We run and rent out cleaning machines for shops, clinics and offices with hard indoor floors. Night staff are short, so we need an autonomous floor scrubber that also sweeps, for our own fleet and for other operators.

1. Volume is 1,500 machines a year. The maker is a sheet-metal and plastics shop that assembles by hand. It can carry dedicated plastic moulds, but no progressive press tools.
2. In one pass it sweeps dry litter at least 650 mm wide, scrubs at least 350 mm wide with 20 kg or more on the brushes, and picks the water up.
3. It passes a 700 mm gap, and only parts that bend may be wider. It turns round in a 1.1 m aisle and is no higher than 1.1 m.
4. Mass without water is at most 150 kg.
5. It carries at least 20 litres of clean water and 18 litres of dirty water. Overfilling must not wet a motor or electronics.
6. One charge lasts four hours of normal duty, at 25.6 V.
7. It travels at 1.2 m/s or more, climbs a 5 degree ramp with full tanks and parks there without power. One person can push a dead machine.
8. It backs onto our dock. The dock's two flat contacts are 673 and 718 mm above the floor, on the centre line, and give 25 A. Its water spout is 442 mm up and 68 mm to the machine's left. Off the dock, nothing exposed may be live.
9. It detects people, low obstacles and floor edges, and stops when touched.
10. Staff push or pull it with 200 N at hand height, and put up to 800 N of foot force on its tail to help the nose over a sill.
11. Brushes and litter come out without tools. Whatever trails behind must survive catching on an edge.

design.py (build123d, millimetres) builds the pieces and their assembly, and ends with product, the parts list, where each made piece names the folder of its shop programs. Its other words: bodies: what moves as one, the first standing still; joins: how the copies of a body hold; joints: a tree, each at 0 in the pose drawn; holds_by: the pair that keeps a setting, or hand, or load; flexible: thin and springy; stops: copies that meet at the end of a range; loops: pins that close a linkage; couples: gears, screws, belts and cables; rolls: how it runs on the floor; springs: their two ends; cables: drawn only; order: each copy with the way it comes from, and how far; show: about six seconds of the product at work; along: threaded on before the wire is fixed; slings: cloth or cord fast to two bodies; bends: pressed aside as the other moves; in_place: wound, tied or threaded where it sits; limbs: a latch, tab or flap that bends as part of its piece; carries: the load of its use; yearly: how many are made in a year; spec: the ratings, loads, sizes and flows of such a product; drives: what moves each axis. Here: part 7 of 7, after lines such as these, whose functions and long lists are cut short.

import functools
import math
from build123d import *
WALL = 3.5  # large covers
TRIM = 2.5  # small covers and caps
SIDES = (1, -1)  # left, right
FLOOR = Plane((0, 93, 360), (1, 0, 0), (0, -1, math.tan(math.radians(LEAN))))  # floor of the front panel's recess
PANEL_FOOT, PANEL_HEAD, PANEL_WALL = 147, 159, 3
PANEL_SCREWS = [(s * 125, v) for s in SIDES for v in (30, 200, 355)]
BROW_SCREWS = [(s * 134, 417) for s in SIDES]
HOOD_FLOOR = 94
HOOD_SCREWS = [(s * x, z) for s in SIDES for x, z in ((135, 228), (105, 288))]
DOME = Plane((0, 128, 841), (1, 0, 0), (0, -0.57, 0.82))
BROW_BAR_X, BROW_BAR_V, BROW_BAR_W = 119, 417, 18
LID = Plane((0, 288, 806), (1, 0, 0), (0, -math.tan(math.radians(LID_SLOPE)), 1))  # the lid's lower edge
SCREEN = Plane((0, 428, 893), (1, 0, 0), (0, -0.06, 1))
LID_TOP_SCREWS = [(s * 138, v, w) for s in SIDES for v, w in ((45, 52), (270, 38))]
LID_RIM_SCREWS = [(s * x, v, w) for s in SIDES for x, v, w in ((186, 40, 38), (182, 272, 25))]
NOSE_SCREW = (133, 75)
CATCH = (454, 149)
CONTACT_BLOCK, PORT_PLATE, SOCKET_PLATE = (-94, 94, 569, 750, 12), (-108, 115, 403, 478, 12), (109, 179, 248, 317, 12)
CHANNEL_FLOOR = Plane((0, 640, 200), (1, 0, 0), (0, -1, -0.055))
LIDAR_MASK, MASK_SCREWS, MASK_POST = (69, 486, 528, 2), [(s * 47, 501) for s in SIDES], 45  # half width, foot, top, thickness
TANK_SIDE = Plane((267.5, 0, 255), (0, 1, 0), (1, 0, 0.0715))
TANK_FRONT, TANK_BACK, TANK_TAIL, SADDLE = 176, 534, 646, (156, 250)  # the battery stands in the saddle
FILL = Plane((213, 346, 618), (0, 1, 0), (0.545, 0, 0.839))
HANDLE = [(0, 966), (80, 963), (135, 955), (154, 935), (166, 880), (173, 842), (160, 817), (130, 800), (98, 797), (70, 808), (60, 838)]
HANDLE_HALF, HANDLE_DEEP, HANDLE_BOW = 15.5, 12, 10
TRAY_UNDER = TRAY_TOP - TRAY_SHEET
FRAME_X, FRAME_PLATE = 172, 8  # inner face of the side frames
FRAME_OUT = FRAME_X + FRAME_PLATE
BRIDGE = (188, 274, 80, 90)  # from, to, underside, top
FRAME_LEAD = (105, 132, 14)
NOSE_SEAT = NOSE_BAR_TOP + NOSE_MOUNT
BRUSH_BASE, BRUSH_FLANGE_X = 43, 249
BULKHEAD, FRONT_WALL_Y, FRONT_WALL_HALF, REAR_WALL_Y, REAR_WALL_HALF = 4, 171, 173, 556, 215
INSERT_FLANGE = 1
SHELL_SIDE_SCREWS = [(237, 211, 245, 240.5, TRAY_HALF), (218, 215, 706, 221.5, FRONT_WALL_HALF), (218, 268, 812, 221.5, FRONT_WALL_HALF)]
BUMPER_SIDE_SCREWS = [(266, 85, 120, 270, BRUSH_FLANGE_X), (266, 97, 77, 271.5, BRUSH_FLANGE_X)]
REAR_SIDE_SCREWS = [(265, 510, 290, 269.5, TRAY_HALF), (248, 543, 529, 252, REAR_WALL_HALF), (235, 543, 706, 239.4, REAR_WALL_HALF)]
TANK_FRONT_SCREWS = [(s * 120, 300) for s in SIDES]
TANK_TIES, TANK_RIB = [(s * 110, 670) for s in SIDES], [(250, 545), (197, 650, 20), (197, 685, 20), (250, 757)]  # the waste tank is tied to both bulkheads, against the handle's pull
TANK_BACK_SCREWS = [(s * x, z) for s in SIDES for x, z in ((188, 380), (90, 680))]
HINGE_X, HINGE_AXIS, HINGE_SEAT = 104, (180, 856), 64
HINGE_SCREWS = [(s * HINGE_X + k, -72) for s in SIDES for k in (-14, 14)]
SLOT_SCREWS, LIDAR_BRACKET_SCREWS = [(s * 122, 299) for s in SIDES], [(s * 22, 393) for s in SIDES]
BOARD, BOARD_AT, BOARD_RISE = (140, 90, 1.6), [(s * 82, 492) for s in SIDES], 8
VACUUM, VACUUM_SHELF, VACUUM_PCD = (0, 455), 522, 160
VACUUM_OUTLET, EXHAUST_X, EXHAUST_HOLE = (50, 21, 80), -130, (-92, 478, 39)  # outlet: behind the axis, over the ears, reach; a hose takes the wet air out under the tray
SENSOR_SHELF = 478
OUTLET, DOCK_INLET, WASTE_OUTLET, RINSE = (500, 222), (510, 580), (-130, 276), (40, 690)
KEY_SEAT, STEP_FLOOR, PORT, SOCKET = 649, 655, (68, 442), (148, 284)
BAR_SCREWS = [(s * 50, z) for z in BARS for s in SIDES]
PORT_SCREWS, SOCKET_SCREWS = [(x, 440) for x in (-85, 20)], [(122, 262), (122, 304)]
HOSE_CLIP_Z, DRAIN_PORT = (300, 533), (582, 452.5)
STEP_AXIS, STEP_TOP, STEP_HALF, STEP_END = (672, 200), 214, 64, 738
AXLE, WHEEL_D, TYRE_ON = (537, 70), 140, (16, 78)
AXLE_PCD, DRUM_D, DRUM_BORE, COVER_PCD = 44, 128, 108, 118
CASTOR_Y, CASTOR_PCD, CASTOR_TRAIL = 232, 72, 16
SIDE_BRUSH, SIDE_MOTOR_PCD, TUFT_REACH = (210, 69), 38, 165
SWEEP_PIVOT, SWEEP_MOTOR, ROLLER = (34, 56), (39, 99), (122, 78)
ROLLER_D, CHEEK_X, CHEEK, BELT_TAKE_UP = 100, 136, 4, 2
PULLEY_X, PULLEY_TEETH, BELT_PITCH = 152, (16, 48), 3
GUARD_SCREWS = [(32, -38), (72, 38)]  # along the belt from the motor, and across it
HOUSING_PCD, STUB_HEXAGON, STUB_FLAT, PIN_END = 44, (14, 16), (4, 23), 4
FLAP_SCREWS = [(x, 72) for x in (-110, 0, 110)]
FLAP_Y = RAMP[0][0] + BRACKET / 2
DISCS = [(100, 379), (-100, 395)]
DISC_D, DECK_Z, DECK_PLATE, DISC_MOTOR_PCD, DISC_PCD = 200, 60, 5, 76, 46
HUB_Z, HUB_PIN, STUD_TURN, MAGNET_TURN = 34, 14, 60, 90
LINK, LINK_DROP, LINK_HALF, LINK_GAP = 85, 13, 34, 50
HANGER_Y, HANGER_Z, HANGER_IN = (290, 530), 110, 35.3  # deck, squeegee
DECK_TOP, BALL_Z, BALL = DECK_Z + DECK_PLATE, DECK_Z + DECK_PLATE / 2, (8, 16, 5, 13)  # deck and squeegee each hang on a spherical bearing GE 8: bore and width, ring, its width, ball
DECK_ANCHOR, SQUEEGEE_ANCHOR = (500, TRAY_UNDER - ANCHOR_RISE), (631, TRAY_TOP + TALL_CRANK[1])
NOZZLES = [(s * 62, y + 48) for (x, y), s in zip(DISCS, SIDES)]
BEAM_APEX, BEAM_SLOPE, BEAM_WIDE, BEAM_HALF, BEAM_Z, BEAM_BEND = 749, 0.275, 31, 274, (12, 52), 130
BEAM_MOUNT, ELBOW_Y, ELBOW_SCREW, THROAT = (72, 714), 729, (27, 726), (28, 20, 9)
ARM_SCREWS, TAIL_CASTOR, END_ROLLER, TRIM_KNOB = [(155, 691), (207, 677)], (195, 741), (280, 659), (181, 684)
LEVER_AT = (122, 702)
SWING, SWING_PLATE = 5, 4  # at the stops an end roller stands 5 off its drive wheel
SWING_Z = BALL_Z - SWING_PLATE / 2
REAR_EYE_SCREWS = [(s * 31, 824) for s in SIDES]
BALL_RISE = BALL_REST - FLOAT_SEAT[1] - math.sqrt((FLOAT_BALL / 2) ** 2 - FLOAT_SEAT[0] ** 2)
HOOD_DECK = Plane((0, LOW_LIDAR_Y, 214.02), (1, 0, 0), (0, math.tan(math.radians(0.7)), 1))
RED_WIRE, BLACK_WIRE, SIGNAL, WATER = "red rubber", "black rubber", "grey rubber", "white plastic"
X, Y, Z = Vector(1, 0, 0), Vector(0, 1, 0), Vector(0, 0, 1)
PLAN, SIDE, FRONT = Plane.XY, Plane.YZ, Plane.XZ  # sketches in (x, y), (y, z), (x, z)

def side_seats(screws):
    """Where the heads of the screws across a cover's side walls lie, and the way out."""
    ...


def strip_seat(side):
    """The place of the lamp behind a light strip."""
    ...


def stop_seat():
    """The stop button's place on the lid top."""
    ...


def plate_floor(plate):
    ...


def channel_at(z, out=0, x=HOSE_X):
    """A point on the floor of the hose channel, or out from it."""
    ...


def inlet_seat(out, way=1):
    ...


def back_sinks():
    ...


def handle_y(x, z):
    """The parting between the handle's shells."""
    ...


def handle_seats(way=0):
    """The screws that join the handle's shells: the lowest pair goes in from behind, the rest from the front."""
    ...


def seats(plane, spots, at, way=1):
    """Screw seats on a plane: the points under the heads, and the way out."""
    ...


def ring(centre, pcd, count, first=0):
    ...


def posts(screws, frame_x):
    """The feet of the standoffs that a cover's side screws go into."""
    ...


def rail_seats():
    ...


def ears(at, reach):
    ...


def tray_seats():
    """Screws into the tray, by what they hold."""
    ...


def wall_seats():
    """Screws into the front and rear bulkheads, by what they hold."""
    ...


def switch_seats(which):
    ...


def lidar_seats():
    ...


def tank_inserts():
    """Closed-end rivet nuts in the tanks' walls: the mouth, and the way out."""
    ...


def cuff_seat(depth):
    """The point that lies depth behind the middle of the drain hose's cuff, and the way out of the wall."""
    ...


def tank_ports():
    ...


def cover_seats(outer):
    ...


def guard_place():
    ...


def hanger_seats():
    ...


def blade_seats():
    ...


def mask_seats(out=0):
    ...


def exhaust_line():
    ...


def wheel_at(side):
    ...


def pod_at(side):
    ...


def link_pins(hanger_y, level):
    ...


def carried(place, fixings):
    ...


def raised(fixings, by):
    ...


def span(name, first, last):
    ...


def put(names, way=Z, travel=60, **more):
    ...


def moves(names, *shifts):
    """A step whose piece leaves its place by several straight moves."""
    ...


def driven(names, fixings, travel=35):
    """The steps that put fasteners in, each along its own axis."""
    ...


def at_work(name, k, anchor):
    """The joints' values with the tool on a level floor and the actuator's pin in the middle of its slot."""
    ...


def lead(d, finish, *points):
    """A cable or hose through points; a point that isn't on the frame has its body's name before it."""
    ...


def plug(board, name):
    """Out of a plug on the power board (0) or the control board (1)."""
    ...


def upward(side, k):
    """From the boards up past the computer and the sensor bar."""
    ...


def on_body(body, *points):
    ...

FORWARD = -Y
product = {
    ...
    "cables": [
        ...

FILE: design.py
        lead(4, RED_WIRE, *plug(1, "stop"), *upward(-1, 4), (-62, 160, 800), (-54, 182, 820), *on_body("lid", (-60, 230, 846), (-60, 340, 858), (-50, 480, 865), (-28, 548, 872), (-10, 556, 873))),
        lead(10, WATER, (-134, *OUTLET), (-118, 503, 232), (-112, 508, 270), (-102, 515, 292), (-95, 521, 266)),
        lead(10, WATER, (-102, 537, 266), (-94, 532, 304), (-20, 490, 308), (50, 456, 322), (88, 452, 318), (95, 452, 294)),
        lead(10, WATER, (-88, 537, 266), (-76, 538, 292), (0, 540, 304), (56, 536, 322), (88, 532, 318), (95, 532, 294)),
        lead(10, WATER, (95, 472, 294), (84, 478, 312), (40, 502, 296), (0, 538, 252), (-30, 542, 222), (-34, 518, 219)),
        lead(10, WATER, (95, 512, 294), (86, 504, 326), (52, 474, 300), (30, 450, 254), (26, 450, 224), (26, 472, 219)),
        lead(10, WATER, (-27, 472, 219), (-25, 452, 215), (-12, 443, 200), (54, 443, 176), *on_body("deck", (*NOZZLES[0], 120), (*NOZZLES[0], DECK_TOP + 22))),
        lead(10, WATER, (33, 518, 219), (41, 540, 234), (73, 558, 264), (122, 574, 310), (128, 576, 500), (66, 582, 636), (38, 582, 682), (RINSE[0], 556, RINSE[1])),
        lead(10, WATER, (-41, 472, 219), (-43, 452, 215), (-52, 443, 200), (-54, 443, 176), *on_body("deck", (*NOZZLES[1], 120), (*NOZZLES[1], DECK_TOP + 22))),
        lead(10, WATER, (19, 518, 219), (27, 540, 234), (59, 558, 264), (110, 574, 310), (116, 576, 500), (-6, 582, 636), (-38, 582, 682), (-RINSE[0], 556, RINSE[1])),
        lead(10, WATER, (PORT[0], 624, PORT[1]), (PORT[0], 604, PORT[1]), (96, 558, 440), (124, 526, 470), (118, 512, 550), (116, 510, 574), (134, *DOCK_INLET)),
        lead(24, WATER, (WASTE_OUTLET[0], 278.4, 572.5), (-130, 288, 534), (-130, 340, 504), (-120, 410, 474), (-92, 470, 455), (-86, 520, 444), (-100, 562, 436), (-140, 582, 448), (-170, *DRAIN_PORT)),
    ],
    "order": [
        put("Tray-1"), put(["Left frame-1", "Right frame-1"], -Z, 200), put("Castor bridge-1", -Z, 100), put("Nose bar-1"), put("Left brush bracket-1", X), put("Right brush bracket-1", -X),
        put([*span("Gusset", 1, 2), "Anchor lug-1", *span("Step lug", 1, 2)], -Z, 200), put("Tall lug-1"),
        put([*span("Front edge strip", 1, 2), *span("Side edge strip", 1, 2), *span("Rear edge strip", 1, 2), "Hose edge strip-1"]), *driven(span("Frame grommet", 1, 2), [(Vector(s * FRAME_X, *FRAME_LEAD[:2]), -X * s) for s in SIDES]),
        put("Muffler-1", -Z, 100), put("Bumper switch-1", X, 20), put("Bumper switch-2", -X, 20), *driven(span("Button screw M4x8", 58, 61), switch_seats("bumper")),
        put("Release switch-1", -X), put("Battery isolator-1", X), *driven(span("Button screw M4x8", 62, 65), switch_seats("tail")),
        put(["Castor plate-1", "Castor fork-1", "Castor wheel-1"], -Z), *driven(span("Button screw M6x12", 1, 4), seats(PLAN, ring((0, CASTOR_Y), CASTOR_PCD, 4, 45), BRIDGE[2] - 4, -1)),
        {"group": "left wheel", "steps": [
            put("Inner wheel cover-1"), put("Shaft seal-1", -X, 20), put(["Bearing 6004 inner-1", "Bearing 6004 outer-1"], X, 30), put("Axle-1", -X, 100),
            put("Axle grommet-1", -X), put("Axle circlip-1", X, 70), put(["Stator key-1", "Brake key-1"], Z, 8), put("Lead bush-1", X - Z, 20),
            put(["Hub stator-1", "Magnet ring-1"], X, 80), put(["Brake magnet-1", "Brake disc-1"], X, 40), put(["Bearing 6002 inner-1", "Bearing 6002 outer-1"], X, 20),
            put("Drum-1", X, 90), *driven(span("Countersunk screw M3x12", 1, 6), carried(wheel_at(1), cover_seats(False))), put("Tyre-1", X, 90), put("Outer wheel cover-1", X, 30), *driven(span("Countersunk screw M3x16", 1, 6), carried(wheel_at(1), cover_seats(True)))]},
        put("@left wheel", X), *driven(span("Cap screw M6x14", 1, 4), seats(SIDE, ring(AXLE, AXLE_PCD, 4, 45), 1 * FRAME_X, -1)),
        {"group": "right wheel", "steps": [
            put("Inner wheel cover-2"), put("Shaft seal-2", X, 20), put(["Bearing 6004 inner-2", "Bearing 6004 outer-2"], -X, 30), put("Axle-2", X, 100),
            put("Axle grommet-2", X), put("Axle circlip-2", -X, 70), put(["Stator key-2", "Brake key-2"], Z, 8), put("Lead bush-2", -X - Z, 20),
            put(["Hub stator-2", "Magnet ring-2"], -X, 80), put(["Brake magnet-2", "Brake disc-2"], -X, 40), put(["Bearing 6002 inner-2", "Bearing 6002 outer-2"], -X, 20),
            put("Drum-2", -X, 90), *driven(span("Countersunk screw M3x12", 7, 12), carried(wheel_at(-1), cover_seats(False))), put("Tyre-2", -X, 90), put("Outer wheel cover-2", -X, 30), *driven(span("Countersunk screw M3x16", 7, 12), carried(wheel_at(-1), cover_seats(True)))]},
        put("@right wheel", -X), *driven(span("Cap screw M6x14", 5, 8), seats(SIDE, ring(AXLE, AXLE_PCD, 4, 45), -1 * FRAME_X, 1)),
        {"group": "sweeper", "steps": [
            put("Sweep hood-1"), put("Drive cheek-1", X), put("Idler cheek-1", -X), put("Litter ramp-1", Y), put("Short lug-1"), put("Sweep flap-1", Y), put("Flap clamp-1", Y), *driven(span("Button screw M4x8", 1, 3), seats(FRONT, FLAP_SCREWS, -FLAP_Y - 3.5, -1)),
            moves(["Sweep motor-1", "Sweep motor shaft-1"], -X * 40, -Y * 70), *driven(span("Button screw M4x10", 9, 12), seats(SIDE, ring(SWEEP_MOTOR, SIDE_MOTOR_PCD, 4, 45), CHEEK_X + CHEEK)), put(["Sweep roller-1", *span("Roller cup", 1, 2)], -Z, 110), put("Drive stub-1", X), put("Idler stub-1", -X),
            put(["Bearing 6001 inner-1", "Bearing 6001 outer-1"], X, 45), put("Bearing housing-1", X, 45), *driven(span("Button screw M4x8", 4, 6), seats(SIDE, ring(ROLLER, HOUSING_PCD, 3, 90), 1 * (CHEEK_X + CHEEK + 4), 1)), put("Pivot bush-1", X, 20),
            put(["Bearing 6001 inner-2", "Bearing 6001 outer-2"], -X, 45), put("Bearing housing-2", -X, 45), *driven(span("Button screw M4x8", 7, 9), seats(SIDE, ring(ROLLER, HOUSING_PCD, 3, 90), -1 * (CHEEK_X + CHEEK + 4), -1)), put("Pivot bush-2", -X, 20),
            put(["Motor pulley-1", "Roller pulley-1"], X, 30), *driven(["Set screw M4x6-1"], [(Vector(PULLEY_X + 15.5, *SWEEP_MOTOR) + Y * 8, Y)]), *driven(["Set screw M4x6-2"], [(Vector(PULLEY_X + 15.5, *ROLLER) + Y * (STUB_FLAT[0] + 6), Y)]), {"put": ["Belt-1"], "in_place": "wound"}, put("Belt guard-1", X), *driven(span("Button screw M4x8", 10, 11), seats(Plane(guard_place()), GUARD_SCREWS, TRIM)),
            put("Pivot bar-1", X, 350), put("Pivot spacer-1", X), put("Pivot spacer-2", -X)]},
        put("@sweeper", -Z, 200), *driven(span("Button screw M6x16", 1, 2), [(Vector(s * FRAME_OUT, *SWEEP_PIVOT), X * s) for s in SIDES]),
        {"group": "deck lower link", "steps": [put("Lift link-1"), *driven(span("Link bush", 1, 4), [(Vector(s * LINK_HALF, *at), X * s) for s in SIDES for at in link_pins(HANGER_Y[0], 0)])]},
        {"group": "deck upper link", "steps": [put("Lift link-2"), *driven(span("Link bush", 5, 8), [(Vector(s * LINK_HALF, *at), X * s) for s in SIDES for at in link_pins(HANGER_Y[0], 1)])]},
        {"group": "deck lift", "steps": [
            put("Lift yoke-1"), put(span("Deck lug", 1, 2)), put("@deck lower link", -Y), put("@deck upper link", -Y), put(span("Link pin", 3, 4), X, 90), put(span("Clip 7", 7, 10), -Y, 20),
            put("Link hanger-1", -Y), put(span("Link pin", 1, 2), X, 90), put(span("Clip 7", 3, 6), -Y, 20),
            put(["Actuator-2", "Actuator rod-2"], Y + Z), moves("Spring pin-1", X * 42, Y * 45), *(moves(name, X * s * 15, Y * 45) for name, s in zip(span("Float washer", 3, 4), SIDES)), put(span("Clip 5", 7, 8), Z, 15),
            {"put": span("Deck spring", 1, 2), "in_place": "opened"}]},
        put("@deck lift", -Z, 200), *driven(span("Button screw M6x12", 5, 8), hanger_seats()[0:4]), put("Actuator pin-3", X, 30), put("Clip 5-3", -Z, 15),
        {"group": "squeegee lower link", "steps": [put("Lift link-3"), *driven(span("Link bush", 9, 12), [(Vector(s * LINK_HALF, *at), X * s) for s in SIDES for at in link_pins(HANGER_Y[1], 0)])]},
        {"group": "squeegee upper link", "steps": [put("Lift link-4"), *driven(span("Link bush", 13, 16), [(Vector(s * LINK_HALF, *at), X * s) for s in SIDES for at in link_pins(HANGER_Y[1], 1)])]},
        {"group": "squeegee lift", "steps": [
            put("Lift yoke-2"), put(span("Slotted lug", 1, 2)), put("@squeegee lower link", -Y), put("@squeegee upper link", -Y), put(span("Link pin", 7, 8), X, 90), put(span("Clip 7", 15, 18), -Y, 20),
            put("Link hanger-2", -Y), put(span("Link pin", 5, 6), X, 90), put(span("Clip 7", 11, 14), -Y, 20),
            put(["Long actuator-1", "Long actuator rod-1"], Y + Z), moves("Float pin-1", X * 34, Y * 45), *(moves(name, X * s * 7, Y * 45) for name, s in zip(span("Float washer", 1, 2), SIDES)), put(span("Clip 5", 5, 6), Z, 15)]},
        put("@squeegee lift", -Z, 200), *driven(span("Button screw M6x12", 9, 12), hanger_seats()[4:8]), put("Actuator pin-4", X, 30), put("Clip 5-4", Y, 15),
        {"group": "deck", "steps": [
            put("Deck plate-1"), put(["Pivot ring-1", "Pivot ball-1"]), put(["Disc motor-1", "Disc motor shaft-1"]), put(["Disc motor-2", "Disc motor shaft-2"]), *driven(span("Button screw M5x12", 1, 4), seats(PLAN, ring(DISCS[0], DISC_MOTOR_PCD, 4, 45), DECK_Z, -1)), *driven(span("Button screw M5x12", 5, 8), seats(PLAN, ring(DISCS[1], DISC_MOTOR_PCD, 4, 45), DECK_Z, -1)), *driven(span("Hose tail 8", 1, 2), seats(PLAN, NOZZLES, DECK_TOP))]},
        put("@deck", -Z, 160), put(span("Shoulder screw 8x8", 1, 3), -Z, 35),
        {"group": "left hub", "steps": [put("Disc hub-1"), put(span("Hub magnet", 1, 3), -Z), *driven(span("Cap screw M5x8", 1, 3), seats(PLAN, ring(DISCS[0], DISC_PCD, 3, STUD_TURN), HUB_Z + 10, -1))]}, put("@left hub", -Z), *driven(["Set screw M5x25-1"], [(Vector(*DISCS[0], HUB_Z + HUB_PIN) + X * 22, X)]), put(["Disc brush-1", "Brush ring-1"], -Z, 12),
        put(["Side brush motor-1", "Side brush shaft-1"]), *driven(span("Button screw M4x10", 1, 4), seats(PLAN, ring((1 * SIDE_BRUSH[0], SIDE_BRUSH[1]), SIDE_MOTOR_PCD, 4, 45), BRUSH_BASE, -1)),
        {"group": "right hub", "steps": [put("Disc hub-2"), put(span("Hub magnet", 4, 6), -Z), *driven(span("Cap screw M5x8", 4, 6), seats(PLAN, ring(DISCS[1], DISC_PCD, 3, STUD_TURN), HUB_Z + 10, -1))]}, put("@right hub", -Z), *driven(["Set screw M5x25-2"], [(Vector(*DISCS[1], HUB_Z + HUB_PIN) + X * 22, X)]), put(["Disc brush-2", "Brush ring-2"], -Z, 12),
        put(["Side brush motor-2", "Side brush shaft-2"]), *driven(span("Button screw M4x10", 5, 8), seats(PLAN, ring((-1 * SIDE_BRUSH[0], SIDE_BRUSH[1]), SIDE_MOTOR_PCD, 4, 45), BRUSH_BASE, -1)),
        {"group": "swing plate", "steps": [put("Swing plate-1"), put(["Pivot ring-2", "Pivot ball-2"])]}, put("@swing plate", -Z, 80), put(span("Shoulder screw 8x8", 4, 6), -Z, 35),
        {"group": "left arm", "steps": [put("Castor arm-1"), put("Roller spacer-1"), put("End roller-1"), put("Shoulder screw 8x30-1"), put("Lock nut M6-1", -Z)]},
        {"group": "right arm", "steps": [put("Castor arm-2"), put("Roller spacer-2"), put("End roller-2"), put("Shoulder screw 8x30-2"), put("Lock nut M6-2", -Z)]},
        {"group": "squeegee", "steps": [
            put("Squeegee beam-1"), put("Front blade-1", -Y), put("Front strap-1", -Y), *driven(span("Button screw M4x12", 7, 12), blade_seats()[6:]), put("Rear blade-1", Y), put("Rear strap-1", Y), *driven(span("Button screw M4x12", 1, 6), blade_seats()[:6]),
            put("Squeegee elbow-1"), *driven(span("Button screw M4x16", 1, 2), seats(PLAN, ears((0, ELBOW_SCREW[1]), ELBOW_SCREW[0]), BEAM_Z[1] - 9, -1)), put("@left arm"), put("@right arm"), *driven(span("Button screw M5x10", 1, 5), seats(PLAN, [(s * x, y) for s in SIDES for x, y in ARM_SCREWS] + [(-TRIM_KNOB[0], TRIM_KNOB[1])], BEAM_Z[1] + 3)), put("Trim knob-1"), put(span("Blade lever", 1, 2)), *driven(span("Button screw M4x10", 13, 14), seats(PLAN, ears((0, LEVER_AT[1]), LEVER_AT[0]), BEAM_Z[1] + 3)),
            put(["Tail castor stem-1", "Tail castor fork-1", "Tail castor wheel-1"], -Z, 90), put("Wing knob-1"),
            put(["Tail castor stem-2", "Tail castor fork-2", "Tail castor wheel-2"], -Z, 90), put("Wing knob-2"),
        ]},
        moves("@squeegee", -Z * 3, Y * 200), *driven(span("Beam knob", 1, 2), seats(PLAN, ears((0, BEAM_MOUNT[1]), BEAM_MOUNT[0]), SWING_Z + SWING_PLATE)),
        put("Step-1", Y, 140), put(span("Wave washer", 1, 2), Y, 30), put("Step pin-1", X, 150), put(span("Clip 7", 1, 2), Y, 20),
        put([*span("Pump", 1, 2), *span("Water valve", 1, 2), "Strainer-1"], Z, 120), *driven(span("Button screw M4x8", 12, 21), tray_seats()["pumps"]), *driven(span("Cap screw M4x6", 1, 4), tray_seats()["stops"]), put("Battery-1", Z, 120), put(span("Battery clamp", 1, 2), Z, 240), *driven(span("Button screw M6x8", 1, 4), tray_seats()["strap"]),
        {"group": "clean tank", "steps": [
            put("Left clean tank-1"), put(span("Tank link", 1, 2), -X), put("Right clean tank-1", -X), *driven(span("Tank insert M6", 1, 4), tank_inserts()["clean M6"]), *driven(span("Standoff M6x21", 1, 2), seats(FRONT, TANK_BACK_SCREWS[::2], -TANK_BACK - INSERT_FLANGE, -1)), *driven(span("Hose tail 8", 3, 4), tank_ports()["tails"]), put(span("Level switch", 1, 2), -X), put("Filler-1", FILL.z_dir),
            {"group": "sight glass", "steps": [put("Sight tube-1"), put("Sight elbow-1", -TANK_SIDE.y_dir, 20), put("Sight elbow-2", TANK_SIDE.y_dir, 20)]}, put("@sight glass", TANK_SIDE.z_dir)]},
        put("@clean tank", Z, 260),
        {"group": "rear bulkhead", "steps": [
            put("Rear bulkhead-1"), put("Vacuum shelf-1", FORWARD), put(["Sensor shelf-1", "Drain tab-1"], Y), put(["Contactor-1", "Main fuse-1", "Charge diodes-1", "Release battery-1"], Y, 100), *driven(span("Button screw M4x8", 22, 27), wall_seats()["power"]), *driven(span("Button screw M4x8", 66, 67), wall_seats()["release"]),
            *driven(span("Rubber mount", 1, 3), seats(PLAN, ring(VACUUM, VACUUM_PCD, 3, 90), VACUUM_SHELF)), put(["Vacuum motor-1", "Vacuum fan-1"], Z, 120), *driven(span("Button screw M4x10", 15, 17), seats(PLAN, ring(VACUUM, VACUUM_PCD, 3, 90), VACUUM_SHELF + 19)), put("Vacuum sleeve-1"), put("Exhaust hose-1", -X, 60), put("Rear lidar-1"), *driven(span("Button screw M4x8", 40, 41), seats(PLAN, ears((0, 618), 31), SENSOR_SHELF + 3)),
            *driven(span("Standoff M4x45", 5, 6), mask_seats()), put("Lidar mask-1", Y), *driven(span("Button screw M4x8", 68, 69), mask_seats(MASK_POST + LIDAR_MASK[3]))]},
        put("@rear bulkhead", Z, 420), *driven(span("Button screw M6x10", 3, 4), tray_seats()["walls"][2:]),
        {"group": "waste tank", "steps": [
            put("Waste tank-1"), *driven(span("Tank insert M6", 5, 8), tank_inserts()["waste M6"]), *driven(span("Handle insert", 1, 4), tank_inserts()["handle"]), *driven(span("Tank insert M4", 1, 11), tank_inserts()["waste M4"]), *driven(span("Standoff M6x21", 3, 4), seats(FRONT, TANK_BACK_SCREWS[1::2], -TANK_BACK - INSERT_FLANGE, -1)), *driven(span("Rinse nozzle", 1, 2), tank_ports()["rinse"]), *driven(["Hose tail 19-1"], tank_ports()["drain"]), put(span("Standoff M6x21", 5, 6), FORWARD, 35), *driven(["Level switch-3"], tank_ports()["waste level"]),
            moves("Inlet riser-1", FORWARD * 30, Z * 200), put("Standpipe-1", Z, 270), put("Vacuum sleeve-2", Z, 120),
            {"group": "intake", "steps": [put("Return bend-1"), put(["Float cage-1", "Float ball-1"], -Z)]}, put("@intake", Z, 140), put("Cuff clip-1", cuff_seat(0)[0][1]), *driven(["Countersunk screw M4x12-1"], cuff_seat(16.2))]},
        put("@waste tank", Z, 200),
        {"group": "front bulkhead", "steps": [put("Front bulkhead-1"), put("Cranked lug-1", FORWARD)]},
        put("@front bulkhead", FORWARD, 200), *driven(span("Button screw M6x10", 1, 2), tray_seats()["walls"][:2]), *driven(span("Button screw M6x12", 13, 20), seats(FRONT, TANK_FRONT_SCREWS + TANK_TIES, -FRONT_WALL_Y) + seats(FRONT, TANK_BACK_SCREWS, -REAR_WALL_Y - BULKHEAD, -1)),
        put(["Actuator-1", "Actuator rod-1"], FORWARD, 170), put(["Actuator pin-1", "Actuator pin-2"], X, 30), put(["Clip 5-1", "Clip 5-2"], -Z, 9),
        put(["Wheel driver-1", "Brush driver-1", "Computer-1"], FORWARD), *driven(span("Button screw M4x8", 28, 39), wall_seats()["boxes"]), *driven(span("Standoff M3x8", 1, 8), wall_seats()["boards"]), put(["Power board-1", "Control board-1"], FORWARD), *driven(span("Button screw M3x6", 1, 8), raised(wall_seats()["boards"], BOARD_RISE + BOARD[2])),
        *driven(span("Standoff M4x12", 1, 2), posts(SHELL_SIDE_SCREWS[0:1], SHELL_SIDE_SCREWS[0][4])), *driven(span("Standoff M4x45", 1, 2), posts(SHELL_SIDE_SCREWS[1:2], SHELL_SIDE_SCREWS[1][4])), *driven(span("Standoff M4x45", 3, 4), posts(SHELL_SIDE_SCREWS[2:3], SHELL_SIDE_SCREWS[2][4])), *driven(span("Bumper buffer", 1, 4), posts(BUMPER_SIDE_SCREWS, BRUSH_FLANGE_X)), put(span("Nose buffer", 1, 2), Z, 20), *driven(span("Standoff M4x40", 1, 2), posts(REAR_SIDE_SCREWS[0:1], REAR_SIDE_SCREWS[0][4])), *driven(span("Standoff M4x33", 1, 2), posts(REAR_SIDE_SCREWS[1:2], REAR_SIDE_SCREWS[1][4])), *driven(span("Standoff M4x20", 1, 2), posts(REAR_SIDE_SCREWS[2:3], REAR_SIDE_SCREWS[2][4])), *driven(span("Standoff M5x80", 1, 2), [(Vector(s * FRAME_OUT, *CATCH), X * s) for s in SIDES]),
        put("Drain elbow-1", -X), put("Hose reducer-1", X, 30), moves("Drain hose-1", FORWARD * 16, -X * 60),
        {"group": "rear cover", "steps": [
            put("Rear cover-1"), put("Water coupling-1", Y), put("Panel nut-3", FORWARD, 45), put(["Contact block-1", "Port plate-1", "Socket plate-1"], Y), put(span("Contact bar", 1, 2), Y), *driven(span("Button screw M4x10", 28, 31), seats(FRONT, BAR_SCREWS, WALL - plate_floor(CONTACT_BLOCK))), *driven(span("Tapping screw 2.9x9.5", 1, 4), seats(FRONT, PORT_SCREWS, WALL - plate_floor(PORT_PLATE)) + seats(FRONT, SOCKET_SCREWS, WALL - plate_floor(SOCKET_PLATE))), put(["Slit flap-1", "Charge socket-1"], Y), put("Panel nut-4", FORWARD, 45),
            put(span("Terminal post", 1, 2), FORWARD, 30), put(span("Ring lug", 1, 2), FORWARD, 30), put(span("Lug washer", 1, 2), FORWARD, 30), put(span("Button screw M4x8", 56, 57), FORWARD, 30),
            put("Speaker-1", FORWARD, 160), put(span("Hose clip", 1, 2), -CHANNEL_FLOOR.z_dir), *driven(span("Lock nut M4", 1, 2), [(channel_at(z, -WALL), CHANNEL_FLOOR.z_dir) for z in HOSE_CLIP_Z]), put("Key switch-1", Y), put("Panel nut-1", FORWARD, 45),
            put("Inlet plate-1", -CHANNEL_FLOOR.z_dir), *driven(["Button screw M4x12-13"], inlet_seat(1.5)), *driven(["Lock nut M4-3"], inlet_seat(-WALL, -1)), put("Drain collar-1", -X, 30)]},
        put("@rear cover", Y, 260), *driven(span("Countersunk screw M4x12", 12, 17), side_seats(REAR_SIDE_SCREWS)), *driven(span("Countersunk screw M4x12", 18, 19), back_sinks()), put("Inlet elbow-1", Y, 170), put("Suction hose-1", Y, 150),
        {"group": "rear camera", "steps": [put("Camera housing-1"), put(["Camera-3", "Lamp-3"], FORWARD)]},
        put("@rear camera", Y), *driven(span("Button screw M4x10", 26, 27), seats(FRONT, REAR_EYE_SCREWS, -TANK_TAIL - INSERT_FLANGE - TRIM, -1)),
        {"group": "lid", "steps": [
            put("Lid top-1"), put("Screen-1", -SCREEN.z_dir), put(["Stop switch-1", "Stop button-1"], stop_seat().z_dir), *driven(["Panel nut-2"], seats(stop_seat(), [(0, 0)], -PANEL_WALL - 0.03, -1)), put("Lid rim-1", -LID.z_dir, 100), put("Lid liner-1", -LID.z_dir), *driven(span("Tapping screw 4.2x13", 13, 20), [(LID.from_local_coords((u, v, w - TRIM)), -LID.z_dir) for u, v, w in LID_TOP_SCREWS + LID_RIM_SCREWS]),
            put("Lid gasket-1", -LID.z_dir), put(["Hinge foot-1", "Hinge leaf-1"], -LID.z_dir), put(["Hinge foot-2", "Hinge leaf-2"], -LID.z_dir), *driven(span("Tapping screw 4.2x16", 1, 4), seats(LID, HINGE_SCREWS, HINGE_SEAT - 4, -1))]},
        put("@lid", Z, 120), *driven(span("Button screw M4x8", 52, 55), wall_seats()["hinges"]), put("Lid latch-1", LID.y_dir),
        {"group": "handle", "steps": [put("Handle front-1"), put(span("Drive button", 1, 2), FORWARD), put("Handle back-1", Y), *driven(span("Tapping screw 2.9x13", 1, 6), handle_seats())]},
        put("@handle", Y), put(span("Cap screw M6x30", 1, 4), Y),
        {"group": "bumper", "steps": [put("Bumper-1"), put("Lidar well-1"), put(span("Drop sensor", 1, 2), Y, 30)]},
        put("@bumper", FORWARD, 200), *driven(span("Countersunk screw M4x12", 8, 11), side_seats(BUMPER_SIDE_SCREWS)), *driven(span("Button screw M4x8", 48, 49), seats(PLAN, ears((0, NOSE_SCREW[1]), NOSE_SCREW[0]), NOSE_SEAT + 3)),

        {"group": "brow", "steps": [
            put("Brow-1"), put(span("Light strip", 1, 2), FLOOR.z_dir), put(span("Strip lamp", 1, 2), -strip_seat(1)[0].z_dir, 15), put("Dome collar-1", DOME.z_dir), put("Camera bar-1", -FLOOR.z_dir, 130), *driven(span("Button screw M3x10", 3, 4), seats(FLOOR, ears((0, BROW_BAR_V), BROW_BAR_X), BROW_BAR_W + 3))]},
        {"group": "hood", "steps": [put("Lidar hood-1"), put("Low lidar-1", -Z), moves(span("Button screw M3x10", 1, 2), HOOD_DECK.z_dir * 12, Y * 50)]},
        {"group": "front", "steps": [
            put("Front shell-1"), put("Sensor bar-1", -FLOOR.z_dir, 180), *driven(span("Button screw M4x10", 18, 19), seats(FLOOR, SLOT_SCREWS, 0)), put("Lidar bracket-1", Y, 180), *driven(span("Button screw M4x8", 50, 51), seats(FLOOR, LIDAR_BRACKET_SCREWS, 0)), put("3D lidar-1", DOME.z_dir), *driven(span("Button screw M3x8", 1, 2), lidar_seats()),
            put("@brow", DOME.z_dir, 120), *driven(span("Tapping screw 4.2x13", 7, 8), seats(FLOOR, BROW_SCREWS, -WALL, -1)), put("Front panel-1", FLOOR.z_dir), *driven(span("Tapping screw 4.2x13", 1, 6), seats(FLOOR, PANEL_SCREWS, -WALL, -1)), put("@hood", FORWARD, 80), *driven(span("Tapping screw 4.2x13", 9, 12), seats(FRONT, HOOD_SCREWS, -HOOD_FLOOR - WALL, -1))]},
        put("@front", FORWARD, 320), *driven(span("Countersunk screw M4x12", 2, 7), side_seats(SHELL_SIDE_SCREWS)),
        put("Left rail-1", X), put("Right rail-1", -X), *driven(span("Button screw M4x8", 42, 47), rail_seats()), moves("Litter bin-1", Z * 2.3, X * 540),
        {"group": "left pod", "steps": [put("Left pod-1"), put(["Camera-1", "Lamp-1"], Plane(pod_at(1)).z_dir * -1)]},
        put("@left pod", Plane(pod_at(1)).z_dir),
        {"group": "left door", "steps": [put("Left door-1"), put("Door magnet-1", -X)]},
        put("@left door", X), put("Door catch-1", X), put(["Brush hub-1", *span("Tuft", 1, 12)], -Z), *driven(["Brush knob-1"], seats(PLAN, [(1 * SIDE_BRUSH[0], SIDE_BRUSH[1])], 23, -1)),
        {"group": "right pod", "steps": [put("Right pod-1"), put(["Camera-2", "Lamp-2"], Plane(pod_at(-1)).z_dir * -1)]},
        put("@right pod", Plane(pod_at(-1)).z_dir),
        {"group": "right door", "steps": [put("Right door-1"), put("Door magnet-2", X)]},
        put("@right door", -X), put("Door catch-2", -X), put(["Brush hub-2", *span("Tuft", 13, 24)], -Z), *driven(["Brush knob-2"], seats(PLAN, [(-1 * SIDE_BRUSH[0], SIDE_BRUSH[1])], 23, -1)),
        *driven(span("Button screw M4x10", 20, 25), raised(tank_inserts()["waste M4"][:6], INSERT_FLANGE + TRIM)), moves("Fill cap-1", FILL.z_dir * 11, X * 100),
    ],
    "show": [
        {"move": {"deck lift": -22, "deck float.slide": 0, "squeegee lift": -41, "squeegee float.slide": 0}, "seconds": 0.8},
        {"move": {**at_work("deck", 0, DECK_ANCHOR), **at_work("squeegee", 1, SQUEEGEE_ANCHOR), "sweep lift": 34}, "seconds": 0.8},
        {"light": True, "seconds": 0.2},
        {"move": {"roll": 600, "left side brush": 720, "right side brush": 720, "left disc": 1440, "right disc": 1440, "sweep rotor": 4320, "vacuum fan": 4320, "squeegee swing.turn": 4}, "seconds": 2.6, "steady": True},
        {"move": {"sweep lift": 0, "squeegee swing.turn": 0, "latch": 8}, "seconds": 0.5},
        {"move": {"lid": 60}, "seconds": 0.8},
        {"move": {"lid": 0}, "seconds": 0.6},
    ],
    "spec": {"grams": 130000, "volts": 25.6, "watts": 380, "run_hours": 4,
             "loads": [{"on": "Handle back-1", "newtons": 200, "way": list(FORWARD), "at": [0, handle_y(*HANDLE[0]) + HANDLE_DEEP, HANDLE[0][1]]}, {"on": "Step-1", "newtons": 800, "way": [0, 0, -1], "at": [0, STEP_END - 25, STEP_TOP]}],
             "flows": [{"of": "air", "in": [0, ELBOW_Y, BEAM_Z[1] - 2], "out": [*VACUUM, VACUUM_SHELF + 66], "open": {"float": 0}, "shut": {"float": BALL_RISE}, "bore": THROAT[1]},
                       {"of": "air", "in": list(exhaust_line()[0]), "out": [*EXHAUST_HOLE[:2], TRAY_UNDER - 55], "bore": 28}]},
}
